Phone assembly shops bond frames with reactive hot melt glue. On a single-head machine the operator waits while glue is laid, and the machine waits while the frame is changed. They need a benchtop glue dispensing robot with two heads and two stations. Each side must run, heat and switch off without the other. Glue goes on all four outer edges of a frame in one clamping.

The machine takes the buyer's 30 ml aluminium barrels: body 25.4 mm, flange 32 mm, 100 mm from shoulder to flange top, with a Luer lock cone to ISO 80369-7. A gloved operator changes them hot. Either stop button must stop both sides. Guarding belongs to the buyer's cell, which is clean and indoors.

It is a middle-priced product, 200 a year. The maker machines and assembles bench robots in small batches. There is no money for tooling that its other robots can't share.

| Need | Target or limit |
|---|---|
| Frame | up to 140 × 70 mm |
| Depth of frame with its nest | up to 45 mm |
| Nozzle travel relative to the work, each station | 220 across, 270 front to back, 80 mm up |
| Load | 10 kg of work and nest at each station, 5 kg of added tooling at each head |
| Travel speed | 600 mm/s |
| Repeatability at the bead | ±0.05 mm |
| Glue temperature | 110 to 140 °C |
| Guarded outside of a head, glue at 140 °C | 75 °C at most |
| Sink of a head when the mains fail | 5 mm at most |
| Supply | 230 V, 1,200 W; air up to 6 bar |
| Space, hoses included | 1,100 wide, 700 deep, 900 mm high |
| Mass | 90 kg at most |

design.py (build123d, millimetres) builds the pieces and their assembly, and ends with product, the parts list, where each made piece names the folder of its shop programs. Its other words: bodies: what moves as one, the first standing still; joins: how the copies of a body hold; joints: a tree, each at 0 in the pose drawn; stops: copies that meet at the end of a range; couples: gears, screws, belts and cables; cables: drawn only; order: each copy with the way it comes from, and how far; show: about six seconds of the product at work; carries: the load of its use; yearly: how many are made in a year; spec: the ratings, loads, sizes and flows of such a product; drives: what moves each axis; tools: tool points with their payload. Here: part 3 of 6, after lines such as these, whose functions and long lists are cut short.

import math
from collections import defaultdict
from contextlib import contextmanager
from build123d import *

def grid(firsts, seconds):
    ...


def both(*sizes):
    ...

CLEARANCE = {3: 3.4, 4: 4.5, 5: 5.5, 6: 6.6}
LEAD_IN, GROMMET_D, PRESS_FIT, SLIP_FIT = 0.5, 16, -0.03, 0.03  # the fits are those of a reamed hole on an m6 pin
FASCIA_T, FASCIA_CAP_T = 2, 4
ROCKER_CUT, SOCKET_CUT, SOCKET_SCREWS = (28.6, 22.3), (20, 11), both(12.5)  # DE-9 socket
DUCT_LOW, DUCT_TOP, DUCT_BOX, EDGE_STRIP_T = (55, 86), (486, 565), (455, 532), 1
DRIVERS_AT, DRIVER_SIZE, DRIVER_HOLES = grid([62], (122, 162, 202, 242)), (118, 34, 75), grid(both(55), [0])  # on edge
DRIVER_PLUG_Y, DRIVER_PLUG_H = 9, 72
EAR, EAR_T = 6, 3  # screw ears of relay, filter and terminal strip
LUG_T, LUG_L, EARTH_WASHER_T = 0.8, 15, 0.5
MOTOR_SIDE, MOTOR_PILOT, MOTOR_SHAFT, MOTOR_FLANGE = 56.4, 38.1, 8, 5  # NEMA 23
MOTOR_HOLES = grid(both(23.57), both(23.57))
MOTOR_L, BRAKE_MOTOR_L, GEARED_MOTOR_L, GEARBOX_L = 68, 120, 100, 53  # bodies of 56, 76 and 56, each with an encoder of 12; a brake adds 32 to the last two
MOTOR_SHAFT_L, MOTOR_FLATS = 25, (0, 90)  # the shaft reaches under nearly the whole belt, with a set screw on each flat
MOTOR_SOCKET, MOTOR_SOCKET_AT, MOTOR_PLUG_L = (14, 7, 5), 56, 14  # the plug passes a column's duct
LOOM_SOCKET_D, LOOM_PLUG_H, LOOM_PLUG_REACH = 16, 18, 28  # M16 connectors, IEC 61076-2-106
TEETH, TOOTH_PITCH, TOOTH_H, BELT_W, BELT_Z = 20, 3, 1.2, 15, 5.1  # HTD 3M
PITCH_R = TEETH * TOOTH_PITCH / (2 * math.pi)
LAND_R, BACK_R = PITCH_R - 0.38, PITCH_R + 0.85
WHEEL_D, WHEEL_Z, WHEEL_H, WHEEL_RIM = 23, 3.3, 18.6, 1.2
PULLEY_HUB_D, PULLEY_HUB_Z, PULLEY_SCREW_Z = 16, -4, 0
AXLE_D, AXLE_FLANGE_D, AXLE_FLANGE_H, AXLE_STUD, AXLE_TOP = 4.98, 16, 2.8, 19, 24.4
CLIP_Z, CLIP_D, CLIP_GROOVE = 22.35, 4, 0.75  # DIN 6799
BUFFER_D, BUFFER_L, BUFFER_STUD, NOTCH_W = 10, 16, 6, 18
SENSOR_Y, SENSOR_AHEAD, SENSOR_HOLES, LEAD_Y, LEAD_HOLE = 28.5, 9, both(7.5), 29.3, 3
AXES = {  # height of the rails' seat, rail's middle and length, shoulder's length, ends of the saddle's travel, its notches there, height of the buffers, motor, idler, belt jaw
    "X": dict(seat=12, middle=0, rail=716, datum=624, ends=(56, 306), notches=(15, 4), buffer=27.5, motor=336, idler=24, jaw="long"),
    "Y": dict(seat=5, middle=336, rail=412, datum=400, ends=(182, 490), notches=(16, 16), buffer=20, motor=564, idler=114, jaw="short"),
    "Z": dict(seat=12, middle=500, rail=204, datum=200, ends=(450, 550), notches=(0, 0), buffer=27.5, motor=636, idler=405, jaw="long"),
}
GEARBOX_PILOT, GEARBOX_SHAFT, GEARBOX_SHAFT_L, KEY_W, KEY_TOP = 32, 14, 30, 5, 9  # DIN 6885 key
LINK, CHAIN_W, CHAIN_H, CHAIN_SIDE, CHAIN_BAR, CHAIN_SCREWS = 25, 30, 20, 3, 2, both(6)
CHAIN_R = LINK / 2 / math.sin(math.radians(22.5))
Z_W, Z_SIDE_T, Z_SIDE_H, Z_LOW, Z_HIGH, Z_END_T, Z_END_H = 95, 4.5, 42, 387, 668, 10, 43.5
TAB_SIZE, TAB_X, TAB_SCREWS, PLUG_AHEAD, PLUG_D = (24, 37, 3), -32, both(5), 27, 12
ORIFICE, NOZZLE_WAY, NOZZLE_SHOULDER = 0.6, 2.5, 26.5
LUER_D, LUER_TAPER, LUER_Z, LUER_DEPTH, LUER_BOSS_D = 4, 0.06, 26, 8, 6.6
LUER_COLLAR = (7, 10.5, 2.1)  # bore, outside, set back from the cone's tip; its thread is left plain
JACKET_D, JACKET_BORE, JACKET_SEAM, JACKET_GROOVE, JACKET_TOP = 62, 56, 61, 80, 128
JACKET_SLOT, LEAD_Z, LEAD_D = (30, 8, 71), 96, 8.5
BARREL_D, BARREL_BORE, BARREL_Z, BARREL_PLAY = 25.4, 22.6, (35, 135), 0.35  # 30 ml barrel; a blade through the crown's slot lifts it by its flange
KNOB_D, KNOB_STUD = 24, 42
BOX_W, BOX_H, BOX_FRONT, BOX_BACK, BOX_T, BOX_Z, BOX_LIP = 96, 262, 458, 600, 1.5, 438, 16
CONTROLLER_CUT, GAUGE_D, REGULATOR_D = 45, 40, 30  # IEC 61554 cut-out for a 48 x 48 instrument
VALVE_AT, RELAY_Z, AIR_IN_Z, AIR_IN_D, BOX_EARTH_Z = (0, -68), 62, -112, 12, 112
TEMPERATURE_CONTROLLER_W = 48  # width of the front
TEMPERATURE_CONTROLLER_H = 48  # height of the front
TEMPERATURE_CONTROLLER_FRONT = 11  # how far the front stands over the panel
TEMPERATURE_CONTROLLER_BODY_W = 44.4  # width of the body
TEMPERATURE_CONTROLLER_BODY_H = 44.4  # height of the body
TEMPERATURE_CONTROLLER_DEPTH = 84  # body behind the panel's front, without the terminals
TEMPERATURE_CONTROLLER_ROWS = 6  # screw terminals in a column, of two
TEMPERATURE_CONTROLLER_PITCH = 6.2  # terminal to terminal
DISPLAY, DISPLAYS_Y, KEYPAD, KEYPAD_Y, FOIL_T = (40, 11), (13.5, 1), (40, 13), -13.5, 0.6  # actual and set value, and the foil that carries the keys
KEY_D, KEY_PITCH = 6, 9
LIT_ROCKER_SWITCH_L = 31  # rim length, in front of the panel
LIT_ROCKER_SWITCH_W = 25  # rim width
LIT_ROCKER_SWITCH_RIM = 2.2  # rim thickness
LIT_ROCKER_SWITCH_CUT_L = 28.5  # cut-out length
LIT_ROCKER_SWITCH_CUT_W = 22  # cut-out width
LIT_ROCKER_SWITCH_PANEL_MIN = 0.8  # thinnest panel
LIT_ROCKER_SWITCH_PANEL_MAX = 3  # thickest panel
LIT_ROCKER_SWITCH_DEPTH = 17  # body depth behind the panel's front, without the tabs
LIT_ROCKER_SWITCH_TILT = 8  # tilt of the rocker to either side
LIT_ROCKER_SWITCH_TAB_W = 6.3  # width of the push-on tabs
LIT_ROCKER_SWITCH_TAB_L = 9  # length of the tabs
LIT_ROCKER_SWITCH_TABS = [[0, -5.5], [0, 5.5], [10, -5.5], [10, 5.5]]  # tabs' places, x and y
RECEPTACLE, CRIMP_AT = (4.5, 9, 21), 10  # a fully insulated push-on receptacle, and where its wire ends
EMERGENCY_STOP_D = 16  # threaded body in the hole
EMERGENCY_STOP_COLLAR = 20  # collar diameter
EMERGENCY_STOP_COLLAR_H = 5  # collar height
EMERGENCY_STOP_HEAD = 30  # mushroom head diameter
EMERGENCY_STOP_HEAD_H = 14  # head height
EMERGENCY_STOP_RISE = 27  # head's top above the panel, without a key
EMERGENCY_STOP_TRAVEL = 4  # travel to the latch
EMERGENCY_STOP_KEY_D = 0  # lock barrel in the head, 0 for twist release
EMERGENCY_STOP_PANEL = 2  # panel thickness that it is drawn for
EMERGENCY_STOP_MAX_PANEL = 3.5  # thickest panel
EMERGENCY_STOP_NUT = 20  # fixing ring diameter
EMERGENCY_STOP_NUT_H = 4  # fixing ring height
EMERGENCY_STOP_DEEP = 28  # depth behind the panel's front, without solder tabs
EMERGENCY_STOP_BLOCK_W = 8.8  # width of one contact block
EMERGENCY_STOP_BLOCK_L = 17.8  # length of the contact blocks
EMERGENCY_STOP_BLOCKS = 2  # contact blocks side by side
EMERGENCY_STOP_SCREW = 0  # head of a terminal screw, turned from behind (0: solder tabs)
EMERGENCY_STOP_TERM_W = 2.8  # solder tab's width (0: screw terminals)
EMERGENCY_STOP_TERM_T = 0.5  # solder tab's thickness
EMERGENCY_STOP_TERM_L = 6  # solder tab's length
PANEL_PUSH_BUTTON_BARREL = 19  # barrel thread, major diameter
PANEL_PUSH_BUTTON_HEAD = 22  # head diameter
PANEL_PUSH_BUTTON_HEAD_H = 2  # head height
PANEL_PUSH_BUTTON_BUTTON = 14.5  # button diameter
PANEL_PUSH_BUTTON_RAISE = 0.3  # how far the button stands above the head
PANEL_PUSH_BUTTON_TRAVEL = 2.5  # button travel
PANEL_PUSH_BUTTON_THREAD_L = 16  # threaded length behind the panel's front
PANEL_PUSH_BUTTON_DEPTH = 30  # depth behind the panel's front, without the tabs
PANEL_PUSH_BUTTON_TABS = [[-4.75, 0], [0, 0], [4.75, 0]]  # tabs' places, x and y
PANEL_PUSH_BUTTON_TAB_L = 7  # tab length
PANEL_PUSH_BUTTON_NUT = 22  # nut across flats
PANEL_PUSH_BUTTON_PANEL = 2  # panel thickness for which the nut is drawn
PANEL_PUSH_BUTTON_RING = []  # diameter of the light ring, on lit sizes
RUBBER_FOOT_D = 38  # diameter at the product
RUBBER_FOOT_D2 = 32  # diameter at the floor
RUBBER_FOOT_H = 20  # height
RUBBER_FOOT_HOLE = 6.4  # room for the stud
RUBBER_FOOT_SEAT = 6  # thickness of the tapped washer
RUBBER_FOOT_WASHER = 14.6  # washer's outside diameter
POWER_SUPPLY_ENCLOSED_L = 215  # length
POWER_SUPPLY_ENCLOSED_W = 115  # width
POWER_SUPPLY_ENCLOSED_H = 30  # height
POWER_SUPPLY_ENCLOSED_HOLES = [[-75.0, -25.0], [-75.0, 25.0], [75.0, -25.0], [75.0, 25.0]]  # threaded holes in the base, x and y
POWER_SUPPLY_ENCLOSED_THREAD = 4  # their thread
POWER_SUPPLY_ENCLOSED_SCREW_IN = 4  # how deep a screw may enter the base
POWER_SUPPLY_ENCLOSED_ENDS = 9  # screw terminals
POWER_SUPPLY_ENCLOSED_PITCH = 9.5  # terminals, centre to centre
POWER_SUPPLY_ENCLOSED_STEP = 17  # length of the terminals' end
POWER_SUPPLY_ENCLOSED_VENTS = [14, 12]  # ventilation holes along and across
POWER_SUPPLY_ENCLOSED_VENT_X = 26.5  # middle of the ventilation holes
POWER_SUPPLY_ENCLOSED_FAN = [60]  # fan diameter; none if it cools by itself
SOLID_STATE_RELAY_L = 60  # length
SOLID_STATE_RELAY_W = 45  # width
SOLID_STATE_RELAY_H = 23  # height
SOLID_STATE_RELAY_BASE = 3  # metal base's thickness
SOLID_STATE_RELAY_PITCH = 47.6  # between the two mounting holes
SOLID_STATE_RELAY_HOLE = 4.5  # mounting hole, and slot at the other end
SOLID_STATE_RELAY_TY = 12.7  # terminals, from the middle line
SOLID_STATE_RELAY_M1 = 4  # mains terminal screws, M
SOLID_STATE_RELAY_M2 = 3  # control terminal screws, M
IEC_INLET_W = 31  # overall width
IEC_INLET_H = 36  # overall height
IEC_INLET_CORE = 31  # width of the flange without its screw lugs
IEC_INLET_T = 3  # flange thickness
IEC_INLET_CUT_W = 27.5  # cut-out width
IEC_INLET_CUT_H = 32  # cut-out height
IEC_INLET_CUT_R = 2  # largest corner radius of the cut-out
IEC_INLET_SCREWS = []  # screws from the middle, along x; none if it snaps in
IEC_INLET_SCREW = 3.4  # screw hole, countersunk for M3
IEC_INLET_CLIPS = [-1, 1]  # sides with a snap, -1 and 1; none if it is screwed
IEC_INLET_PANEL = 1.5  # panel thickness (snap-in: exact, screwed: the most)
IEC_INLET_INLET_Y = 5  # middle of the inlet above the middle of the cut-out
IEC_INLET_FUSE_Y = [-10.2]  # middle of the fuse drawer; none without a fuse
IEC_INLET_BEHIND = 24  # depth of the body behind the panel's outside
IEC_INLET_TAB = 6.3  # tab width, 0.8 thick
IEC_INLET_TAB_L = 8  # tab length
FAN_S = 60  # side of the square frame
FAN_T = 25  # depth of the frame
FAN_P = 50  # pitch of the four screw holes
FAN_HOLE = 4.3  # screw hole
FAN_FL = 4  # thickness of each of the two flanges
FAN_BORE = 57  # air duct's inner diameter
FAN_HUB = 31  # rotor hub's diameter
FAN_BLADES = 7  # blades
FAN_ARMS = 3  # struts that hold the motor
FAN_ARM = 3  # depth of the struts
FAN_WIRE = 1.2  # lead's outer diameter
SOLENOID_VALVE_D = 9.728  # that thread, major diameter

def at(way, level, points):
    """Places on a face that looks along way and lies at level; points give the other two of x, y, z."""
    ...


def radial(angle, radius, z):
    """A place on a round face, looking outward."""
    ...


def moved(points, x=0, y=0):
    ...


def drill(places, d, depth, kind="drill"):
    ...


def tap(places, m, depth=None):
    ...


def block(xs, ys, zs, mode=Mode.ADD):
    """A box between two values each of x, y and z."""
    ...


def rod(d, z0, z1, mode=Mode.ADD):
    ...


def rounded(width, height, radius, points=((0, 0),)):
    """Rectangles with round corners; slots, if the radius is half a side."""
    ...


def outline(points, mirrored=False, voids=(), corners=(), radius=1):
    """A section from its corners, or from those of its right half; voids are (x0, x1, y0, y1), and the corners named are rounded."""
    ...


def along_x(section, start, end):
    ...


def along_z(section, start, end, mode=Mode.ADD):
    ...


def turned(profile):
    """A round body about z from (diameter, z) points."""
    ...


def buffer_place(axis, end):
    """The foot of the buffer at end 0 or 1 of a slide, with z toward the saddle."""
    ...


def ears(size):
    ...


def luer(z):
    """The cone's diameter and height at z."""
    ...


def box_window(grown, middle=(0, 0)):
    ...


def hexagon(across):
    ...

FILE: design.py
def motor_body(top, length):
    """A square flange with its pilot's face at top, and the body behind it, cut away for the screws."""
    half, corner = MOTOR_SIDE / 2, 19
    along_z(outline([(half - 4, -half), (half, 4 - half), (half, half - 4), (half - 4, half)], True), top - MOTOR_FLANGE, top)
    along_z(outline([(corner, -half), (corner, -corner), (half, -corner), (half, corner), (corner, corner), (corner, half)], True), top - length, top - MOTOR_FLANGE)


def motor_socket():
    """The outline of a motor's socket on its +x flank; one corner is cut as a key."""
    w, h, _ = MOTOR_SOCKET
    return outline(moved([(-w / 2, -h / 2), (w / 2, -h / 2), (w / 2, h / 2 - 2), (w / 2 - 2, h / 2), (-w / 2, h / 2)], 0, -MOTOR_SOCKET_AT))


def make_motor_plug():
    (w, h, deep), flank = MOTOR_SOCKET, MOTOR_SIDE / 2
    with BuildPart() as plug:
        along_x(motor_socket(), flank - deep, flank)
        block((flank, flank + MOTOR_PLUG_L), both(w / 2), (-MOTOR_SOCKET_AT - h / 2, h / 2 - MOTOR_SOCKET_AT))
    return plug.part


def make_loom_socket():
    """The wall's outside is z = 0."""
    d = LOOM_SOCKET_D
    with BuildPart() as socket:
        turned([(0, -7), (d, -7), (d, 0), (d + 4, 0), (d + 4, 2), (d, 2), (d, 9), (d - 3, 9), (d - 3, 2), (0, 2)])
    return socket.part


def make_loom_plug():
    """Its cable leaves along x."""
    d = LOOM_SOCKET_D
    with BuildPart() as plug:
        turned([(0, 2.5), (d - 3.2, 2.5), (d - 3.2, 9), (d, 9), (d, 3), (d + 4, 3), (d + 4, 11), (d, 12), (d, LOOM_PLUG_H + 5), (d - 3, LOOM_PLUG_H + 6.5), (0, LOOM_PLUG_H + 6.5)])
        with Locations(radial(0, 0, LOOM_PLUG_H)):
            rod(10, 0, LOOM_PLUG_REACH)
    return plug.part


def make_receptacle():
    """Its mouth is z = 0."""
    thick, wide, long = RECEPTACLE
    with BuildPart() as receptacle:
        block(both(thick / 2), both(wide / 2), (-long / 2, 0))
        rod(thick - 0.2, -long, -long / 2)
        rod(2.6, -long, -CRIMP_AT, Mode.SUBTRACT)
        block(both(0.4), both(LIT_ROCKER_SWITCH_TAB_W / 2), (-LIT_ROCKER_SWITCH_TAB_L, 0), Mode.SUBTRACT)
    return receptacle.part


def make_buffer():
    with BuildPart() as buffer:
        rod(BUFFER_D, 1, BUFFER_L)
        fillet(buffer.edges().group_by(Axis.Z)[-1], 0.5)
    return buffer.part


def make_buffer_stud():
    with BuildPart() as stud:
        rod(BUFFER_D, 0, 1)
        rod(4, -BUFFER_STUD, 0)
    return stud.part


BUFFER_POST_L = round(Z_HIGH - buffer_place(AXES["Z"], 1).position.X)


def make_buffer_post():
    with BuildPart() as post:
        along_z(hexagon(8), 0, BUFFER_POST_L)
        rod(4, -8, 0)
        rod(4, BUFFER_POST_L - 10, BUFFER_POST_L, Mode.SUBTRACT)
    return post.part


def make_motor(length, socket=False):
    with BuildPart() as motor:
        motor_body(0, length)
        rod(MOTOR_PILOT, 0, 1.6)
        rod(MOTOR_SHAFT + 0.2, -20, 1.6, Mode.SUBTRACT)
        drill(at("+Z", 0, MOTOR_HOLES), 5.1, MOTOR_FLANGE)
        if socket:
            extrude(Plane.YZ.offset(MOTOR_SIDE / 2) * motor_socket(), MOTOR_SOCKET[2], dir=(-1, 0, 0), mode=Mode.SUBTRACT)
    return motor.part


def make_motor_shaft():
    with BuildPart() as shaft:
        turned([(0, -19.8), (MOTOR_SHAFT, -19.8), (MOTOR_SHAFT, MOTOR_SHAFT_L - 0.5), (MOTOR_SHAFT - 1, MOTOR_SHAFT_L), (0, MOTOR_SHAFT_L)])
        with Locations(*[Rot(0, 0, angle) for angle in MOTOR_FLATS]):
            block((MOTOR_SHAFT / 2 - 0.5, MOTOR_SHAFT), both(MOTOR_SHAFT), (3, MOTOR_SHAFT_L), Mode.SUBTRACT)
    return shaft.part

def make_geared_motor():
    with BuildPart() as motor:
        along_z(rounded(MOTOR_SIDE, MOTOR_SIDE, 4), -14, 0)
        rod(MOTOR_SIDE - 2, -GEARBOX_L, -14)
        motor_body(-GEARBOX_L, GEARED_MOTOR_L)
        rod(GEARBOX_PILOT, 0, 4)
        rod(GEARBOX_SHAFT + 0.2, -25, 4, Mode.SUBTRACT)
        tap(at("+Z", 0, MOTOR_HOLES), 4, 10)
    return motor.part


def make_geared_motor_shaft():
    with BuildPart() as shaft:
        turned([(0, -24.8), (GEARBOX_SHAFT, -24.8), (GEARBOX_SHAFT, GEARBOX_SHAFT_L - 0.5), (GEARBOX_SHAFT - 1, GEARBOX_SHAFT_L), (0, GEARBOX_SHAFT_L)])
        block((0, KEY_TOP), both(KEY_W / 2), (GEARBOX_SHAFT_L - 18, GEARBOX_SHAFT_L - 2))  # its key
    return shaft.part


def toothed_wheel():
    """Teeth between two flanges, at the height of the belt."""
    step = 360 / TEETH
    corners = [(r * math.cos(math.radians(a)), r * math.sin(math.radians(a))) for k in range(TEETH)
               for a, r in (((k + 0.5) * step + u, LAND_R - deep) for u, deep in ((-6.8, 0), (-5, TOOTH_H + 0.1), (5, TOOTH_H + 0.1), (6.8, 0)))]
    along_z(outline(corners), WHEEL_Z, WHEEL_Z + WHEEL_H)
    rod(WHEEL_D, WHEEL_Z, WHEEL_Z + WHEEL_RIM)
    rod(WHEEL_D, WHEEL_Z + WHEEL_H - WHEEL_RIM, WHEEL_Z + WHEEL_H)


def make_pulley():
    with BuildPart() as pulley:
        toothed_wheel()
        rod(PULLEY_HUB_D, PULLEY_HUB_Z, WHEEL_Z)
        rod(MOTOR_SHAFT + 0.02, PULLEY_HUB_Z, WHEEL_Z + WHEEL_H, Mode.SUBTRACT)
        tap([radial(angle, PULLEY_HUB_D / 2, PULLEY_SCREW_Z) for angle in MOTOR_FLATS], 4, PULLEY_HUB_D / 2)
    return pulley.part


def idler_races(play, mode):
    """The two bearings' inner rings and the spacer between them."""
    rod(8 + play, AXLE_FLANGE_H, CLIP_Z - 0.05, mode)
    for z in (WHEEL_Z + 1.5, WHEEL_Z + WHEEL_H - 3.5):
        rod(11 + play, z - play / 2, z + 2 + play / 2, mode)


def make_idler():
    with BuildPart() as wheel:
        toothed_wheel()
        idler_races(0.1, Mode.SUBTRACT)
    return wheel.part


def make_idler_races():
    with BuildPart() as races:
        idler_races(0, Mode.ADD)
        rod(5, 0, AXLE_TOP, Mode.SUBTRACT)
    return races.part


def make_belt(axis):
    """From the idler at the origin to the motor along x."""
    span = axis["motor"] - axis["idler"]

    def point(s, radius):
        turn = math.pi * PITCH_R
        if s >= span + turn:
            x, y = point(s - span - turn, radius)
            return span - x, -y
        a = max(s - span, 0) / PITCH_R
        return min(s, span) + radius * math.sin(a), radius * math.cos(a)

    teeth = [point((k + 0.5) * TOOTH_PITCH + u, LAND_R + 0.03 - deep) for k in range(2 * span // TOOTH_PITCH + TEETH) for u, deep in ((-0.95, 0), (-0.55, TOOTH_H), (0.55, TOOTH_H), (0.95, 0))]
    with BuildPart() as belt:
        along_z(rounded(span + 2 * BACK_R, 2 * BACK_R, BACK_R, [(span / 2, 0)]), BELT_Z, BELT_Z + BELT_W)
        along_z(outline(teeth), BELT_Z, BELT_Z + BELT_W, Mode.SUBTRACT)
    return belt.part


def make_grommet(panel, lip):
    """The panel's outer face is z = 0; the lip is squeezed through the hole."""
    d, bore, rim = GROMMET_D, GROMMET_D - 4, GROMMET_D + 5
    with BuildPart() as grommet:
        turned([(bore, 2), (rim - 1.6, 2), (rim, 1.2), (rim, 0), (d, 0), (d, -panel), (lip, -panel), (lip, -panel - 1.2), (lip - 1.6, -panel - 2), (bore, -panel - 2)])
    return grommet.part


def make_lead_bush():
    """The jacket's outside is z = 0; a barb springs out behind its wall."""
    barb = (JACKET_BORE - JACKET_D) / 2 - 0.5
    with BuildPart() as bush:
        turned([(6, 1), (LEAD_D + 1.5, 1), (LEAD_D + 1.5, 0), (LEAD_D, 0), (LEAD_D, barb), (LEAD_D + 1.2, barb), (LEAD_D - 0.5, barb - 1), (6, barb - 1)])
    return bush.part


def make_edge_strip():
    """The box wall's inner face is z = 0."""
    with BuildPart() as strip:
        along_z(box_window(EDGE_STRIP_T), -BOX_T, 0)
        along_z(box_window(3 * EDGE_STRIP_T), 0, EDGE_STRIP_T)
        along_z(box_window(0), -BOX_T, EDGE_STRIP_T, Mode.SUBTRACT)
    return strip.part


def make_silencer():
    with BuildPart() as silencer:
        along_z(hexagon(13), 0, 4)
        turned([(0, -6), (SOLENOID_VALVE_D, -6), (SOLENOID_VALVE_D, 4), (7, 16), (0, 16)])
    return silencer.part


def make_home_switch():
    """The flag passes along x."""
    with BuildPart() as switch:
        block(both(3), both(11), (0, 2))
        block(both(3), both(4.4), (0, 15))
        block(both(3), both(1.9), (4, 15), Mode.SUBTRACT)
        drill(at("+Z", 2, grid([0], SENSOR_HOLES)), 3.2, 2)
    return switch.part


def chain_pins(links):
    """From the fixed end along x, round the loop and back."""
    lower, upper = links
    x, z = lower * LINK, CHAIN_H / 2
    return ([(k * LINK, z) for k in range(lower)] + [(x + CHAIN_R * math.sin(k * math.pi / 4), z + CHAIN_R * (1 - math.cos(k * math.pi / 4))) for k in range(4)]
            + [(x - k * LINK, z + 2 * CHAIN_R) for k in range(upper + 1)])


def chain_link(floor=0, knuckle=True):
    """From its pin along x; an end link has a floor with two holes on one side, in place of the two cross bars."""
    half, high, inner = CHAIN_W / 2, CHAIN_H / 2, CHAIN_W / 2 - CHAIN_SIDE
    with BuildPart(mode=Mode.PRIVATE) as link:
        for side in (-1, 1):
            block((0.4, LINK - 0.4), (side * inner, side * half), both(high))
            if knuckle:
                with Locations(Pos(0, side * (half - CHAIN_SIDE / 2), 0) * Rot(90, 0, 0)):
                    Cylinder(high - 0.2, CHAIN_SIDE - 1)
            if not floor:
                block((4, LINK - 4), both(inner), (side * high, side * (high - CHAIN_BAR)))
        if floor:
            block((0.4, LINK - 0.4), both(inner), (floor * high, floor * (high - CHAIN_BAR)))
            drill(at("+Z", high, grid([LINK / 2], CHAIN_SCREWS)), CLEARANCE[3], CHAIN_H)
    return link.part


def make_cable_chain(links, hung):
    """The moving end is hung under its bracket, or lies on it."""
    pins = chain_pins(links)
    shapes = [chain_link(-1, False), *[chain_link()] * (len(pins) - 3), chain_link(-1 if hung else 1)]
    with BuildPart() as chain:
        add([Pos(a[0], 0, a[1]) * Rot(0, -math.degrees(math.atan2(b[1] - a[1], b[0] - a[0])), 0) * shape for a, b, shape in zip(pins, pins[1:], shapes)])
    return chain.part


def make_barrel():
    (z0, z1), (inside, outside, back) = BARREL_Z, LUER_COLLAR
    with BuildPart() as barrel:
        turned([(NOZZLE_WAY, LUER_Z), luer(LUER_Z), luer(z0 - 1), (inside, z0 - 1), (inside, LUER_Z + back), (outside, LUER_Z + back), (outside, z0), (BARREL_D - 2, z0), (BARREL_D, z0 + 1),
                (BARREL_D, z1 - 2), (32, z1 - 2), (32, z1), (BARREL_BORE, z1), (BARREL_BORE, z0 + 6), (NOZZLE_WAY, z0 + 1.5)])
    return barrel.part


def make_piston():
    d, z = BARREL_BORE, BARREL_Z[1] - 28
    with BuildPart() as piston:
        turned([(0, z - 4.5), (d, z), (d, z + 12), (d - 2, z + 12), (d - 2, z + 1), (0, z - 3)])
    return piston.part


def make_clamp_knob():
    """The stud's tip is z = 0."""
    with BuildPart() as knob:
        turned([(0, KNOB_STUD), (14, KNOB_STUD), (15, KNOB_STUD + 9), (KNOB_D, KNOB_STUD + 10), (KNOB_D, KNOB_STUD + 18), (KNOB_D - 4, KNOB_STUD + 20), (0, KNOB_STUD + 20)])
        with Locations((0, 0, KNOB_STUD + 15)):
            with PolarLocations(KNOB_D / 2 + 1.5, 7):
                Cylinder(3.5, 12, mode=Mode.SUBTRACT)
        rod(5, KNOB_STUD, KNOB_STUD + 10, Mode.SUBTRACT)
    return knob.part


def make_clamp_stud():
    with BuildPart() as stud:
        turned([(0, 0), (4, 0), (5, 0.5), (5, KNOB_STUD + 10), (0, KNOB_STUD + 10)])
    return stud.part


def make_head_socket():
    """Its shoulder lies under the tab, at z = 0."""
    with BuildPart() as socket:
        turned([(0, -14), (9, -14), (11, -3), (15, -3), (15, 0), (PLUG_D, 0), (PLUG_D, 12), (9, 12), (9, 4), (0, 4)])
    return socket.part


def make_head_plug():
    with BuildPart() as plug:
        turned([(0, 4.5), (8.8, 4.5), (8.8, 12.2), (PLUG_D, 12.2), (PLUG_D, 6.5), (15, 6.5), (15, 15), (12, 16), (12, 30), (10, 33), (10, 41), (0, 41)])
        block(both(7.5), both(2.5), (34, 40))  # the cable clamp
    return plug.part


def make_controller_clip():
    """A frame that is pushed up to the panel at z = 0; its two tongues grip the instrument's case."""
    half = TEMPERATURE_CONTROLLER_BODY_H / 2
    with BuildPart() as clip:
        block(both(half + 1.7), both(half + 1.7), (-10, 0))
        block(both(half + 0.1), both(half + 0.1), (-10, 0), Mode.SUBTRACT)
        for side in (-1, 1):
            block(both(half / 2), (side * half, side * (half + 1.4)), (-28, -10))
    return clip.part


def make_gauge_case():
    with BuildPart() as case:
        turned([(0, -38), (10, -38), (10, -24), (GAUGE_D, -24), (GAUGE_D, 0), (45, 0), (45, 2.5), (42, 5), (37, 5), (37, 4.5), (38, 4.5), (38, 3), (37, 3), (37, 1),
                (38, 1), (38, 0), (2, 0), (2, -3), (0, -3)])
    return case.part


def make_gauge_dial():
    with BuildPart() as dial:
        rod(38, 0, 1)
        rod(2, 0, 1, Mode.SUBTRACT)
        with Locations((0, 0, 1)):
            with PolarLocations(15, 11, -45, 270, endpoint=True):
                Box(4, 0.7, 0.6, mode=Mode.SUBTRACT)
    return dial.part


def make_gauge_pointer():
    with BuildPart() as pointer:
        rod(4, 1, 3)
        rod(2, -3, 1)
        with Locations(Rot(0, 0, 225)):
            block((-6, 15), both(0.6), (1.8, 2.4))
    return pointer.part


def make_regulator():
    """The panel's front is z = 0; inlet at -x, outlet at +x, gauge port at +y."""
    with BuildPart() as regulator:
        block(both(20), both(17), (-46, -BOX_T))
        turned([(0, -BOX_T), (REGULATOR_D, -BOX_T), (REGULATOR_D, 9), (24, 9), (24, 11), (28, 11), (26, 31), (22, 33), (0, 33)])
        with Locations((0, 0, 24)):
            with PolarLocations(14.5, 12):
                Cylinder(1.8, 20, mode=Mode.SUBTRACT)
        with Locations((-8, 0, 0), (8, 0, 0)):
            rod(11, -58, -46)  # inlet and outlet, with push-in fittings
        with Locations(Pos(0, 0, -34) * Rot(-90, 0, 0)):
            rod(10, 17, 26)  # gauge port
    return regulator.part


def make_bulkhead():
    with BuildPart() as union:
        along_z(hexagon(14), 0, 4)
        rod(AIR_IN_D, -14, 12)
        rod(4, -14, 12, Mode.SUBTRACT)
    return union.part


def d_shape(less):
    w, h = 9.3 - less, 5 - less
    corners = [(w - 1.4, -h), (w, h)]
    return outline(corners, True, corners=corners, radius=2.6 - less)


def make_pendant_socket():
    """The panel's front is z = 0."""
    with BuildPart() as shell:
        along_z(rounded(31, 12.5, 1), -FASCIA_T - 4, -FASCIA_T)
        along_z(d_shape(0), -FASCIA_T - 9, 4)
        along_z(d_shape(0.6), -FASCIA_T, 4, Mode.SUBTRACT)
        along_z(d_shape(0.3), -FASCIA_T - 2, -FASCIA_T, Mode.SUBTRACT)
        tap(at("+Z", -FASCIA_T, grid(SOCKET_SCREWS, [0])), 3, 4)
    return shell.part


def make_pendant_socket_insert():
    with BuildPart() as insert:
        along_z(d_shape(0.6), -FASCIA_T, 4)
        along_z(d_shape(0.3), -FASCIA_T - 2, -FASCIA_T)
        drill(at("+Z", 4, [(2.77 * k, 1.42) for k in range(-2, 3)] + [(2.77 * (k + 0.5), -1.42) for k in range(-2, 2)]), 1.1, 5)
    return insert.part


def make_jack_screw():
    with BuildPart() as screw:
        along_z(hexagon(4.75), 0, 4.5)
        rod(3, -5.5, 0)
        rod(2.3, 1, 4.5, Mode.SUBTRACT)
    return screw.part


def make_stepper_driver():
    length, width, height = DRIVER_SIZE
    with BuildPart() as driver:
        block(both(length / 2), both(width / 2), (0, EAR_T))
        block(both(length / 2 - 9), both(width / 2), (0, height - 12))
        block(both(length / 2 - 9), (-width / 2, 0), (0, height))  # heat sink
        block(both(length / 2 - 12), (DRIVER_PLUG_Y - 6, DRIVER_PLUG_Y + 6), (0, DRIVER_PLUG_H))  # plug-in terminals
        drill(at("+Z", EAR_T, DRIVER_HOLES), CLEARANCE[3], EAR_T)
    return driver.part


def make_floor_unit(size):
    width, length, height = size
    with BuildPart() as unit:
        along_z(rounded(width, length, 2), 0, height)
        block(both(8), both(length / 2 + 2 * EAR), (0, EAR_T))
        drill(at("+Z", EAR_T, ears(size)), CLEARANCE[3], EAR_T)
    return unit.part


def make_earth_lug(m):
    with BuildPart() as lug:
        rod(2 * m, 0, LUG_T)
        block((0, 9), both(2), (0, LUG_T))
        block((7, LUG_L), both(2), (0, 4))
        rod(m + 0.3, 0, LUG_T, Mode.SUBTRACT)
    return lug.part


def controller_foils(mode):
    for size, places in ((DISPLAY, DISPLAYS_Y), (KEYPAD, [KEYPAD_Y])):
        along_z(rounded(*size, 1, grid([0], places)), TEMPERATURE_CONTROLLER_FRONT - FOIL_T, TEMPERATURE_CONTROLLER_FRONT, mode)


def make_temperature_controller_face():
    with BuildPart() as face:
        controller_foils(Mode.ADD)
        with Locations((0, KEYPAD_Y, TEMPERATURE_CONTROLLER_FRONT)):
            with GridLocations(KEY_PITCH, 0, 4, 1):
                Cylinder(KEY_D / 2, 2 * FOIL_T)  # keys: set, shift, down, up
    return face.part


def make_temperature_controller_case():
    with BuildPart() as case:
        with Locations((0, 0, TEMPERATURE_CONTROLLER_FRONT / 2)):
            Box(TEMPERATURE_CONTROLLER_W, TEMPERATURE_CONTROLLER_H, TEMPERATURE_CONTROLLER_FRONT)
        chamfer(case.edges().group_by(Axis.Z)[-1], 1.5)
        controller_foils(Mode.SUBTRACT)
        with Locations((0, 0, -TEMPERATURE_CONTROLLER_DEPTH / 2)):
            Box(TEMPERATURE_CONTROLLER_BODY_W, TEMPERATURE_CONTROLLER_BODY_H, TEMPERATURE_CONTROLLER_DEPTH)
        for side in (-1, 1):
            with Locations((side * (TEMPERATURE_CONTROLLER_BODY_W / 2 - 5), 0, -TEMPERATURE_CONTROLLER_DEPTH)):
                Box(10, TEMPERATURE_CONTROLLER_ROWS * TEMPERATURE_CONTROLLER_PITCH, 10, mode=Mode.SUBTRACT)
                with GridLocations(0, TEMPERATURE_CONTROLLER_PITCH, 1, TEMPERATURE_CONTROLLER_ROWS + 1):
                    Box(10, 0.9, 10)  # ribs between the terminals
        with Locations((0, 0, -TEMPERATURE_CONTROLLER_DEPTH - 5)):
            Box(TEMPERATURE_CONTROLLER_BODY_W, TEMPERATURE_CONTROLLER_BODY_H, 10, mode=Mode.SUBTRACT)
    return case.part


def make_terminal_cover():
    """Clips over the controller's terminal screws; the wires come in from the sides."""
    half, rear = TEMPERATURE_CONTROLLER_BODY_H / 2, -TEMPERATURE_CONTROLLER_DEPTH
    with BuildPart() as cover:
        along_x(outline([(half + 1, rear - 1), (half + 1, rear + 5), (half, rear + 5), (half, rear)], True), *both(TEMPERATURE_CONTROLLER_BODY_W / 2))
    return cover.part


def make_temperature_controller_terminals():
    with BuildPart() as terminals:
        with Locations((0, 0, -TEMPERATURE_CONTROLLER_DEPTH + 4.5)):
            with GridLocations(TEMPERATURE_CONTROLLER_BODY_W - 9, TEMPERATURE_CONTROLLER_PITCH, 2, TEMPERATURE_CONTROLLER_ROWS):
                Box(7, TEMPERATURE_CONTROLLER_PITCH - 1.2, 1)
        with Locations((0, 0, -TEMPERATURE_CONTROLLER_DEPTH + 3)):
            with GridLocations(TEMPERATURE_CONTROLLER_BODY_W - 9, TEMPERATURE_CONTROLLER_PITCH, 2, TEMPERATURE_CONTROLLER_ROWS):
                Cylinder(2.5, 2)
        with Locations((0, 0, -TEMPERATURE_CONTROLLER_DEPTH + 2)):
            with GridLocations(TEMPERATURE_CONTROLLER_BODY_W - 9, TEMPERATURE_CONTROLLER_PITCH, 2, TEMPERATURE_CONTROLLER_ROWS):
                Box(5, 0.8, 1.6, mode=Mode.SUBTRACT)
    return terminals.part


def make_lit_rocker_switch_housing():
    with BuildPart() as housing:
        with Locations((0, 0, LIT_ROCKER_SWITCH_RIM / 2)):
            Box(LIT_ROCKER_SWITCH_L, LIT_ROCKER_SWITCH_W, LIT_ROCKER_SWITCH_RIM)
        fillet(housing.edges().filter_by(Axis.Z), 1)
        chamfer(housing.faces().sort_by(Axis.Z)[-1].edges(), 0.5)
        with Locations((0, 0, -LIT_ROCKER_SWITCH_DEPTH / 2)):
            Box(LIT_ROCKER_SWITCH_CUT_L - 0.3, LIT_ROCKER_SWITCH_CUT_W - 0.3, LIT_ROCKER_SWITCH_DEPTH)
        with BuildSketch(Plane.XZ):  # snap wedges at both ends; their slopes take every panel thickness
            end = LIT_ROCKER_SWITCH_CUT_L / 2
            Polygon((end - 0.2, -LIT_ROCKER_SWITCH_PANEL_MIN), (end + 0.1, -LIT_ROCKER_SWITCH_PANEL_MIN), (end + 0.6, -LIT_ROCKER_SWITCH_PANEL_MAX), (end - 0.2, -LIT_ROCKER_SWITCH_DEPTH * 0.65), align=None)
            mirror(about=Plane.YZ)
        extrude(amount=LIT_ROCKER_SWITCH_CUT_W * 0.22, both=True)
        with Locations((0, 0, -2.5 - LIT_ROCKER_SWITCH_L / 10)):  # well for the rocker
            Box(LIT_ROCKER_SWITCH_CUT_L - 2.3, LIT_ROCKER_SWITCH_CUT_W - 1.7, LIT_ROCKER_SWITCH_L, align=(Align.CENTER, Align.CENTER, Align.MIN), mode=Mode.SUBTRACT)
        with Locations(Location((0, 0, LIT_ROCKER_SWITCH_RIM / 2), (90, 0, 0))):
            Cylinder(0.65, LIT_ROCKER_SWITCH_CUT_W - 0.8, mode=Mode.SUBTRACT)  # the rocker's pivots snap in here
        with Locations(*[(x, y, -LIT_ROCKER_SWITCH_DEPTH - LIT_ROCKER_SWITCH_TAB_L / 2) for x, y in LIT_ROCKER_SWITCH_TABS]):
            Box(0.8, LIT_ROCKER_SWITCH_TAB_W, LIT_ROCKER_SWITCH_TAB_L)
        with Locations(*[Location((x, y, -LIT_ROCKER_SWITCH_DEPTH - LIT_ROCKER_SWITCH_TAB_L * 0.6), (0, 90, 0)) for x, y in LIT_ROCKER_SWITCH_TABS]):
            Cylinder(LIT_ROCKER_SWITCH_TAB_W / 7, 2, mode=Mode.SUBTRACT)
    return housing.part


def make_lit_rocker_switch_rocker():
    r, slope = LIT_ROCKER_SWITCH_CUT_L / 2 - 1.3, math.tan(math.radians(LIT_ROCKER_SWITCH_TILT))
    top = LIT_ROCKER_SWITCH_RIM / 2 + 0.3  # height of the V's bottom above the pivot
    with BuildPart() as level:
        with BuildSketch(Plane.XZ):
            Circle(r)
            Polygon((0, top), (r, top + r * slope), (r, -2), (-r, -2), (-r, top + r * slope), align=None, mode=Mode.INTERSECT)
        extrude(amount=LIT_ROCKER_SWITCH_CUT_W / 2 - 1, both=True)
        with Locations(Location((0, 0, 0), (90, 0, 0))):
            Cylinder(0.6, LIT_ROCKER_SWITCH_CUT_W - 0.9)
        with BuildSketch(Plane(Location((0.55 * r, 0, top + 0.55 * r * slope), (0, -LIT_ROCKER_SWITCH_TILT, 0)))):
            Rectangle(r * 0.4, 0.6)  # I: on
        extrude(amount=-0.2, mode=Mode.SUBTRACT)
        with BuildSketch(Plane(Location((-0.55 * r, 0, top + 0.55 * r * slope), (0, LIT_ROCKER_SWITCH_TILT, 0)))):
            Circle(r * 0.2)  # O: off
            Circle(r * 0.2 - 0.5, mode=Mode.SUBTRACT)
        extrude(amount=-0.2, mode=Mode.SUBTRACT)
    with BuildPart() as rocker:
        with Locations(Location((0, 0, LIT_ROCKER_SWITCH_RIM / 2), (0, -LIT_ROCKER_SWITCH_TILT, 0))):
            add(level.part)
    return rocker.part


def make_emergency_stop_body():
    with BuildPart() as body:
        Cylinder(EMERGENCY_STOP_COLLAR / 2, EMERGENCY_STOP_COLLAR_H, align=(Align.CENTER, Align.CENTER, Align.MIN))
        fillet(body.edges().group_by(Axis.Z)[-1], 1.2)
        Cylinder(EMERGENCY_STOP_D / 2, EMERGENCY_STOP_MAX_PANEL + EMERGENCY_STOP_NUT_H + 2, rotation=(180, 0, 0), align=(Align.CENTER, Align.CENTER, Align.MIN))
        with Locations((0, 0, EMERGENCY_STOP_COLLAR_H)):
            Cylinder(0.41 * EMERGENCY_STOP_D + 0.15, 2 * EMERGENCY_STOP_TRAVEL + 2, mode=Mode.SUBTRACT)  # the head's stem slides here
    return body.part


def make_emergency_stop_head():
    with BuildPart() as head:
        with Locations((0, 0, EMERGENCY_STOP_RISE - EMERGENCY_STOP_HEAD_H / 2)):
            Cylinder(EMERGENCY_STOP_HEAD / 2, EMERGENCY_STOP_HEAD_H)
        fillet(head.edges().group_by(Axis.Z)[-1], 0.5 * EMERGENCY_STOP_HEAD_H)
        fillet(head.edges().group_by(Axis.Z)[0], 1.5)
        with Locations((0, 0, EMERGENCY_STOP_COLLAR_H - 0.8)):
            Cylinder(0.41 * EMERGENCY_STOP_D, EMERGENCY_STOP_RISE - EMERGENCY_STOP_COLLAR_H - 2, align=(Align.CENTER, Align.CENTER, Align.MIN))
        if EMERGENCY_STOP_KEY_D:
            with Locations((0, 0, EMERGENCY_STOP_RISE - 1)):
                Cylinder(EMERGENCY_STOP_KEY_D / 2, 5, align=(Align.CENTER, Align.CENTER, Align.MIN))
            with Locations((0, 0, EMERGENCY_STOP_RISE + 4)):
                Box(2, 0.55 * EMERGENCY_STOP_KEY_D, 6, mode=Mode.SUBTRACT)  # keyway
        else:
            with BuildSketch(Plane.XY.offset(EMERGENCY_STOP_RISE)):  # arrows that show the way to turn
                for a in (0, 120, 240):
                    SlotArc(CenterArc((0, 0), 0.19 * EMERGENCY_STOP_HEAD, a, 60), 0.035 * EMERGENCY_STOP_HEAD)
                    with Locations(Location((0.19 * EMERGENCY_STOP_HEAD * math.cos(math.radians(a)), 0.19 * EMERGENCY_STOP_HEAD * math.sin(math.radians(a)), 0), (0, 0, a + 30))):
                        RegularPolygon(0.07 * EMERGENCY_STOP_HEAD, 3)
            extrude(amount=-0.7, mode=Mode.SUBTRACT)
    return head.part


def make_emergency_stop_nut():
    with BuildPart() as nut:
        with Locations((0, 0, -EMERGENCY_STOP_PANEL - EMERGENCY_STOP_NUT_H / 2)):
            Cylinder(EMERGENCY_STOP_NUT / 2, EMERGENCY_STOP_NUT_H)
            with PolarLocations(EMERGENCY_STOP_NUT / 2, 12):
                Cylinder(0.05 * EMERGENCY_STOP_NUT, EMERGENCY_STOP_NUT_H, mode=Mode.SUBTRACT)
            Cylinder(EMERGENCY_STOP_D / 2, EMERGENCY_STOP_NUT_H, mode=Mode.SUBTRACT)
    return nut.part


def make_emergency_stop_contacts():
    top = -EMERGENCY_STOP_MAX_PANEL - EMERGENCY_STOP_NUT_H - 2
    with BuildPart() as contacts:
        with Locations((0, 0, top - 3)):
            Box(EMERGENCY_STOP_COLLAR, EMERGENCY_STOP_COLLAR, 6)  # coupling on the body's end
        fillet(contacts.edges().filter_by(Axis.Z), 2)
        with Locations((0, 0, (top - 6 - EMERGENCY_STOP_DEEP) / 2)):
            with GridLocations(EMERGENCY_STOP_BLOCK_W, 0, EMERGENCY_STOP_BLOCKS, 1):
                Box(EMERGENCY_STOP_BLOCK_W - 0.3, EMERGENCY_STOP_BLOCK_L, EMERGENCY_STOP_DEEP + top - 6)
        if EMERGENCY_STOP_SCREW:
            with GridLocations(EMERGENCY_STOP_BLOCK_W, EMERGENCY_STOP_BLOCK_L, EMERGENCY_STOP_BLOCKS, 2):
                with Locations((0, 0, 8 - EMERGENCY_STOP_DEEP)):
                    Box(4.5, 12, 4.5, mode=Mode.SUBTRACT)  # the wire goes in at the block's end
            with GridLocations(EMERGENCY_STOP_BLOCK_W, EMERGENCY_STOP_BLOCK_L - 10, EMERGENCY_STOP_BLOCKS, 2):
                with Locations((0, 0, -EMERGENCY_STOP_DEEP)):
                    Cylinder(EMERGENCY_STOP_SCREW / 2 + 0.5, 6, mode=Mode.SUBTRACT)
                with Locations((0, 0, 2.2 - EMERGENCY_STOP_DEEP)):
                    Cylinder(EMERGENCY_STOP_SCREW / 2, 2.4)  # terminal screw, sunk
                with Locations((0, 0, 1 - EMERGENCY_STOP_DEEP)):
                    Box(EMERGENCY_STOP_SCREW, 1, 1.6, mode=Mode.SUBTRACT)
        else:
            with Locations((0, 0, -EMERGENCY_STOP_DEEP - EMERGENCY_STOP_TERM_L / 2)):
                with GridLocations(EMERGENCY_STOP_BLOCK_W, EMERGENCY_STOP_BLOCK_L - 1.6 * EMERGENCY_STOP_TERM_W, EMERGENCY_STOP_BLOCKS, 2):
                    Box(EMERGENCY_STOP_TERM_W, EMERGENCY_STOP_TERM_T, EMERGENCY_STOP_TERM_L)
    return contacts.part


def make_panel_push_button_body():
    with BuildPart() as body:
        with Locations((0, 0, PANEL_PUSH_BUTTON_HEAD_H / 2)):
            Cylinder(PANEL_PUSH_BUTTON_HEAD / 2, PANEL_PUSH_BUTTON_HEAD_H)
        chamfer(body.edges().sort_by(Axis.Z)[-1], 0.8)
        with Locations((0, 0, -PANEL_PUSH_BUTTON_THREAD_L / 2)):
            Cylinder(PANEL_PUSH_BUTTON_BARREL / 2, PANEL_PUSH_BUTTON_THREAD_L)
        with Locations((0, 0, -PANEL_PUSH_BUTTON_DEPTH / 2)):
            Cylinder(PANEL_PUSH_BUTTON_BARREL / 2 - 1, PANEL_PUSH_BUTTON_DEPTH)  # plastic switch block
        with Locations(*[(x, y, -PANEL_PUSH_BUTTON_DEPTH - PANEL_PUSH_BUTTON_TAB_L / 2) for x, y in PANEL_PUSH_BUTTON_TABS]):
            Box(0.5, 2.2 if PANEL_PUSH_BUTTON_BARREL < 14 else 2.8, PANEL_PUSH_BUTTON_TAB_L)
        with Locations(*[Location((x, y, -PANEL_PUSH_BUTTON_DEPTH - PANEL_PUSH_BUTTON_TAB_L + 2), (0, 90, 0)) for x, y in PANEL_PUSH_BUTTON_TABS]):
            Cylinder(0.6, 1, mode=Mode.SUBTRACT)
        for ring in PANEL_PUSH_BUTTON_RING:  # light ring round the button
            with Locations((0, 0, PANEL_PUSH_BUTTON_HEAD_H)):
                Cylinder(ring / 2, 0.5, mode=Mode.SUBTRACT)
        with Locations((0, 0, PANEL_PUSH_BUTTON_HEAD_H - 2.6 - PANEL_PUSH_BUTTON_TRAVEL)):
            Cylinder(PANEL_PUSH_BUTTON_BUTTON / 2 + 0.1, 9, align=(Align.CENTER, Align.CENTER, Align.MIN), mode=Mode.SUBTRACT)
    return body.part


def make_panel_push_button_button():
    with BuildPart() as button:
        with Locations((0, 0, PANEL_PUSH_BUTTON_HEAD_H - 2.5)):
            Cylinder(PANEL_PUSH_BUTTON_BUTTON / 2, 2.5 + PANEL_PUSH_BUTTON_RAISE, align=(Align.CENTER, Align.CENTER, Align.MIN))
        fillet(button.edges().sort_by(Axis.Z)[-1], 0.25)
    return button.part


def make_panel_push_button_nut():
    with BuildPart() as nut:
        with BuildSketch(Plane.XY.offset(-PANEL_PUSH_BUTTON_PANEL)):
            RegularPolygon(PANEL_PUSH_BUTTON_NUT / 2, 6, major_radius=False)
            Circle(PANEL_PUSH_BUTTON_BARREL / 2 + 0.04, mode=Mode.SUBTRACT)
        extrude(amount=-3)
    return nut.part


def make_rubber_foot_foot():
    with BuildPart() as foot:
        with Locations((0, 0, -RUBBER_FOOT_H / 2)):
            Cone(RUBBER_FOOT_D2 / 2, RUBBER_FOOT_D / 2, RUBBER_FOOT_H)
        fillet(foot.edges().group_by(Axis.Z)[0], 0.08 * RUBBER_FOOT_H + 0.3)
        with Locations((0, 0, -RUBBER_FOOT_H / 2)):
            Cylinder(RUBBER_FOOT_HOLE / 2, RUBBER_FOOT_H, mode=Mode.SUBTRACT)
        rod(RUBBER_FOOT_WASHER, -RUBBER_FOOT_SEAT, 0, Mode.SUBTRACT)  # the washer, moulded in
    return foot.part


def make_rubber_foot_washer():
    with BuildPart() as washer:
        rod(RUBBER_FOOT_WASHER, -RUBBER_FOOT_SEAT, 0)
        rod(6, -RUBBER_FOOT_SEAT, 0, Mode.SUBTRACT)
    return washer.part

def make_power_supply_enclosed_supply():
    edge = POWER_SUPPLY_ENCLOSED_L / 2 - POWER_SUPPLY_ENCLOSED_STEP  # the cover ends here, the terminals begin
    side = -POWER_SUPPLY_ENCLOSED_W / 2 + 3 + POWER_SUPPLY_ENCLOSED_ENDS * POWER_SUPPLY_ENCLOSED_PITCH / 2  # middle of the terminals
    low = Align.CENTER, Align.CENTER, Align.MIN
    with BuildPart() as supply:
        with Locations((-POWER_SUPPLY_ENCLOSED_STEP / 2, 0, 0)):
            Box(POWER_SUPPLY_ENCLOSED_L - POWER_SUPPLY_ENCLOSED_STEP, POWER_SUPPLY_ENCLOSED_W, POWER_SUPPLY_ENCLOSED_H, align=low)
        Box(POWER_SUPPLY_ENCLOSED_L, POWER_SUPPLY_ENCLOSED_W, 1.5, align=low)
        with Locations((edge + POWER_SUPPLY_ENCLOSED_STEP / 2 - 1, side, 0)):
            Box(POWER_SUPPLY_ENCLOSED_STEP - 2, POWER_SUPPLY_ENCLOSED_ENDS * POWER_SUPPLY_ENCLOSED_PITCH + 1.5, POWER_SUPPLY_ENCLOSED_H - 13, align=low)
        with Locations(*[(edge + POWER_SUPPLY_ENCLOSED_STEP / 2 - 1, side + (k - POWER_SUPPLY_ENCLOSED_ENDS / 2) * POWER_SUPPLY_ENCLOSED_PITCH, 0) for k in range(POWER_SUPPLY_ENCLOSED_ENDS + 1)]):
            Box(POWER_SUPPLY_ENCLOSED_STEP - 2, 1.5, POWER_SUPPLY_ENCLOSED_H - 5, align=low)
        with Locations(*[(edge + POWER_SUPPLY_ENCLOSED_STEP / 2, side + (k + 0.5 - POWER_SUPPLY_ENCLOSED_ENDS / 2) * POWER_SUPPLY_ENCLOSED_PITCH, POWER_SUPPLY_ENCLOSED_H - 13) for k in range(POWER_SUPPLY_ENCLOSED_ENDS)]):
            Cylinder(POWER_SUPPLY_ENCLOSED_PITCH * 0.35, 2.5, align=low)  # terminal screws
        with Locations(*[(edge + POWER_SUPPLY_ENCLOSED_STEP / 2, side + (k + 0.5 - POWER_SUPPLY_ENCLOSED_ENDS / 2) * POWER_SUPPLY_ENCLOSED_PITCH, POWER_SUPPLY_ENCLOSED_H - 10.5) for k in range(POWER_SUPPLY_ENCLOSED_ENDS)]):
            Box(POWER_SUPPLY_ENCLOSED_PITCH * 0.6, 1, 1.6, mode=Mode.SUBTRACT)
        with Locations(Location((edge, POWER_SUPPLY_ENCLOSED_W / 2 - 5, POWER_SUPPLY_ENCLOSED_H / 2), (0, 90, 0))):
            Cylinder(2.5, 4, align=low)  # trims the output voltage
        with Locations((POWER_SUPPLY_ENCLOSED_VENT_X, 0, POWER_SUPPLY_ENCLOSED_H)):
            with GridLocations(8, 8, *POWER_SUPPLY_ENCLOSED_VENTS):
                Cylinder(2.5, 2, mode=Mode.SUBTRACT)
        for fan in POWER_SUPPLY_ENCLOSED_FAN:
            with BuildSketch(Plane.XY.offset(POWER_SUPPLY_ENCLOSED_H)):
                with Locations((-POWER_SUPPLY_ENCLOSED_L / 2 + fan / 2 + 8, 0)):
                    for r in (1, 0.78, 0.56):
                        Circle(r * fan / 2)
                        Circle(r * fan / 2 - 4, mode=Mode.SUBTRACT)
                    Rectangle(fan, 3, mode=Mode.SUBTRACT)
                    Rectangle(3, fan, mode=Mode.SUBTRACT)
            extrude(amount=-1, mode=Mode.SUBTRACT)
        with Locations(*[(x, y, 0) for x, y in POWER_SUPPLY_ENCLOSED_HOLES]):
            Cylinder(POWER_SUPPLY_ENCLOSED_THREAD / 2, POWER_SUPPLY_ENCLOSED_SCREW_IN, align=low, mode=Mode.SUBTRACT)
    return supply.part


def make_power_supply_enclosed_terminal_cover():
    edge = POWER_SUPPLY_ENCLOSED_L / 2 - POWER_SUPPLY_ENCLOSED_STEP
    with BuildPart() as cover:
        with Locations((edge + 0.3, -POWER_SUPPLY_ENCLOSED_W / 2 + 3 + POWER_SUPPLY_ENCLOSED_ENDS * POWER_SUPPLY_ENCLOSED_PITCH / 2, POWER_SUPPLY_ENCLOSED_H - 0.5)):
            Box(POWER_SUPPLY_ENCLOSED_STEP - 0.3, POWER_SUPPLY_ENCLOSED_ENDS * POWER_SUPPLY_ENCLOSED_PITCH + 1.5, 1.2, align=(Align.MIN, Align.CENTER, Align.MAX))
        with Locations((POWER_SUPPLY_ENCLOSED_L / 2, -POWER_SUPPLY_ENCLOSED_W / 2 + 3 + POWER_SUPPLY_ENCLOSED_ENDS * POWER_SUPPLY_ENCLOSED_PITCH / 2, POWER_SUPPLY_ENCLOSED_H - 0.5)):
            Box(1.2, POWER_SUPPLY_ENCLOSED_ENDS * POWER_SUPPLY_ENCLOSED_PITCH + 1.5, 7, align=(Align.MAX, Align.CENTER, Align.MAX))
    return cover.part


def make_solid_state_relay_base():
    with BuildPart() as base:
        with Locations((0, 0, SOLID_STATE_RELAY_BASE / 2)):
            Box(SOLID_STATE_RELAY_L, SOLID_STATE_RELAY_W, SOLID_STATE_RELAY_BASE)
        fillet(base.edges().filter_by(Axis.Z), 2)
        with Locations((-SOLID_STATE_RELAY_PITCH / 2, 0, SOLID_STATE_RELAY_BASE), (SOLID_STATE_RELAY_PITCH / 2, 0, SOLID_STATE_RELAY_BASE)):
            Hole(SOLID_STATE_RELAY_HOLE / 2)
        with Locations((SOLID_STATE_RELAY_PITCH / 2 + 10, 0, SOLID_STATE_RELAY_BASE / 2)):
            Box(20, SOLID_STATE_RELAY_HOLE, SOLID_STATE_RELAY_BASE, mode=Mode.SUBTRACT)
    return base.part


def make_solid_state_relay_body():
    tall = SOLID_STATE_RELAY_H - SOLID_STATE_RELAY_BASE
    seat = SOLID_STATE_RELAY_BASE + 0.55 * tall  # the terminals' level
    with BuildPart() as body:
        with Locations((0, 0, SOLID_STATE_RELAY_BASE + tall / 2)):
            Box(SOLID_STATE_RELAY_L - 1, SOLID_STATE_RELAY_W - 1, tall)
        fillet(body.edges().filter_by(Axis.Z), 2)
        fillet(body.faces().sort_by(Axis.Z)[-1].edges(), 0.8)
        for end in (-1, 1):
            with Locations((end * SOLID_STATE_RELAY_PITCH / 2, 0, SOLID_STATE_RELAY_BASE + tall / 2)):  # room for the mounting screw's head
                Cylinder(SOLID_STATE_RELAY_HOLE + 0.5, tall, mode=Mode.SUBTRACT)
            with Locations((end * (SOLID_STATE_RELAY_PITCH / 2 + 10), 0, SOLID_STATE_RELAY_BASE + tall / 2)):
                Box(20, 2 * SOLID_STATE_RELAY_HOLE + 1, tall, mode=Mode.SUBTRACT)
            with Locations(*[(end * (SOLID_STATE_RELAY_PITCH / 2 + 3), side * SOLID_STATE_RELAY_TY, seat + 10) for side in (-1, 1)]):
                Box(17, 11, 20, mode=Mode.SUBTRACT)
        with Locations((8, 0, SOLID_STATE_RELAY_H)):
            Cylinder(1.5, 2, mode=Mode.SUBTRACT)
    return body.part


def make_solid_state_relay_terminals():
    seat = SOLID_STATE_RELAY_BASE + 0.55 * (SOLID_STATE_RELAY_H - SOLID_STATE_RELAY_BASE)
    with BuildPart() as terminals:
        for end, size in ((-1, SOLID_STATE_RELAY_M1), (1, SOLID_STATE_RELAY_M2)):
            for side in (-1, 1):
                with Locations((end * (SOLID_STATE_RELAY_PITCH / 2 + 0.5), side * SOLID_STATE_RELAY_TY, seat + 0.5)):
                    Box(10, 9, 1)
                with Locations((end * (SOLID_STATE_RELAY_PITCH / 2 + 0.5), side * SOLID_STATE_RELAY_TY, seat + 1 + 0.35 * size)):
                    Cylinder(size, 0.7 * size)
                with Locations((end * (SOLID_STATE_RELAY_PITCH / 2 + 0.5), side * SOLID_STATE_RELAY_TY, seat + 1 + 0.7 * size)):
                    Box(0.3 * size, 1.3 * size, 0.6 * size, mode=Mode.SUBTRACT)
                    Box(1.3 * size, 0.3 * size, 0.6 * size, mode=Mode.SUBTRACT)
    return terminals.part


def make_solid_state_relay_lamp():
    with BuildPart() as lamp:
        with Locations((8, 0, SOLID_STATE_RELAY_H - 0.5)):
            Cylinder(1.5, 1)
    return lamp.part


def make_iec_inlet_inlet():
    floor = IEC_INLET_T - 16.5  # the pins stand on it
    with BuildPart() as inlet:
        with BuildSketch():
            RectangleRounded(IEC_INLET_CORE, IEC_INLET_H, 2)
            for x in IEC_INLET_SCREWS:
                with Locations((x, 0)):
                    Circle(IEC_INLET_W / 2 - abs(x))
            make_hull()
        extrude(amount=IEC_INLET_T)
        with BuildSketch():
            RectangleRounded(IEC_INLET_CUT_W - 0.4, IEC_INLET_CUT_H - 0.4, IEC_INLET_CUT_R + 0.3)
        extrude(amount=-IEC_INLET_BEHIND)
        with BuildSketch(Plane.XY.offset(IEC_INLET_T)):
            with Locations((0, IEC_INLET_INLET_Y)):
                Polygon((-12.3, -8.3), (12.3, -8.3), (12.3, 3.3), (7.3, 8.3), (-7.3, 8.3), (-12.3, 3.3), align=None)
        extrude(amount=-16.5, mode=Mode.SUBTRACT)
        with Locations((-7, IEC_INLET_INLET_Y - 2, floor - 0.5), (7, IEC_INLET_INLET_Y - 2, floor - 0.5), (0, IEC_INLET_INLET_Y + 2, floor - 0.5)):
            Box(2, 4, 15.5, align=(Align.CENTER, Align.CENTER, Align.MIN))
        with Locations((-7, IEC_INLET_INLET_Y - 2, -IEC_INLET_BEHIND), (7, IEC_INLET_INLET_Y - 2, -IEC_INLET_BEHIND), (0, IEC_INLET_INLET_Y + 2, -IEC_INLET_BEHIND)):
            Box(0.8, IEC_INLET_TAB, 2 * IEC_INLET_TAB_L)
        for x in IEC_INLET_SCREWS:
            with Locations((x, 0, IEC_INLET_T)):
                CounterSinkHole(IEC_INLET_SCREW / 2, 3.2)
        for side in IEC_INLET_CLIPS:  # snaps that spring out behind the panel
            with BuildSketch(Plane.XZ):
                Polygon((side * (IEC_INLET_CUT_W / 2 - 0.5), -IEC_INLET_PANEL - 0.1), (side * (IEC_INLET_CUT_W / 2 + 1), -IEC_INLET_PANEL - 0.1), (side * (IEC_INLET_CUT_W / 2 - 0.5), -IEC_INLET_PANEL - 7), align=None)
            extrude(amount=4, both=True)
        for y in IEC_INLET_FUSE_Y:
            with BuildSketch(Plane.XY.offset(IEC_INLET_T)):
                with Locations((0, y)):
                    Rectangle(24, 8)
                    Rectangle(23, 7, mode=Mode.SUBTRACT)
                with Locations((0, y + 3)):
                    Rectangle(7, 2)  # notch to pull the drawer out
            extrude(amount=-1.5, mode=Mode.SUBTRACT)
    return inlet.part


def make_fan_frame():
    with BuildPart() as frame:
        with BuildSketch(Plane.XY, Plane.XY.offset(FAN_T - FAN_FL)):
            RectangleRounded(FAN_S, FAN_S, (FAN_S - FAN_P) * 0.42)
        extrude(amount=FAN_FL)
        with Locations((0, 0, FAN_T / 2)):
            Cylinder(FAN_S / 2 - 0.2, FAN_T)
            Cylinder(FAN_BORE / 2, FAN_T, mode=Mode.SUBTRACT)
        with Locations((0, 0, FAN_ARM / 2)):
            Cylinder(FAN_HUB / 2, FAN_ARM)  # motor's base, with the circuit board inside
        reach = (FAN_BORE + 1 - FAN_HUB) / 2 + 1
        for k in range(FAN_ARMS):
            with Locations(Location((0, 0, 0), (0, 0, 360 / FAN_ARMS * k - 90)) * Location((FAN_HUB / 2 - 1 + reach / 2, 0, FAN_ARM / 2))):
                Box(reach, 2 * FAN_WIRE + 1.4, FAN_ARM)
        with Locations(*[(x, y, FAN_T / 2) for x in (-FAN_P / 2, FAN_P / 2) for y in (-FAN_P / 2, FAN_P / 2)]):
            Cylinder(FAN_HOLE / 2, FAN_T, mode=Mode.SUBTRACT)
        with Locations((0, -FAN_HUB / 2 + 1 - FAN_S / 2, FAN_WIRE / 2)):
            Box(2 * FAN_WIRE + 0.1, FAN_S, FAN_WIRE + 0.1, mode=Mode.SUBTRACT)  # the leads' channel, out through the flange
    return frame.part


def make_fan_rotor():
    low, high = FAN_ARM + 0.4, FAN_T - 0.5
    tall, tip = high - low - 0.8, FAN_BORE / 2 - 0.012 * FAN_S - 0.1
    with BuildPart() as blade:
        for r, lean in ((FAN_HUB / 2 - 0.6, 48), (tip + 2, 28)):
            c, s = math.cos(math.radians(lean)), math.sin(math.radians(lean))
            half = tall / s / 2 * 0.94
            with BuildSketch(Plane((r, 0, (low + high) / 2), (0, c, s), (1, 0, 0))):
                with BuildLine():
                    ThreePointArc((-half, 0), (0, half * 0.14 + 0.5 + FAN_S / 150), (half, 0))
                    ThreePointArc((half, 0), (0, half * 0.14), (-half, 0))
                make_face()
        loft()
        with Locations((0, 0, (low + high) / 2)):
            Cylinder(tip, high - low, mode=Mode.INTERSECT)
    with BuildPart() as rotor:
        with Locations((0, 0, (low + high) / 2)):
            Cylinder(FAN_HUB / 2, high - low)
        fillet(rotor.edges().group_by(Axis.Z)[-1], FAN_HUB * 0.04)
        for k in range(FAN_BLADES):
            add(blade.part.rotate(Axis.Z, 360 / FAN_BLADES * k))
    return rotor.part


def make_fan_leads():
    start, end = -FAN_HUB / 2 + 0.9, -FAN_S / 2 - 12
    with BuildPart() as leads:
        with Locations(*[Location((x, (start + end) / 2, FAN_WIRE / 2), (90, 0, 0)) for x in (-FAN_WIRE / 2, FAN_WIRE / 2)]):
            Cylinder(FAN_WIRE / 2 - 0.02, start - end)
    return leads.part
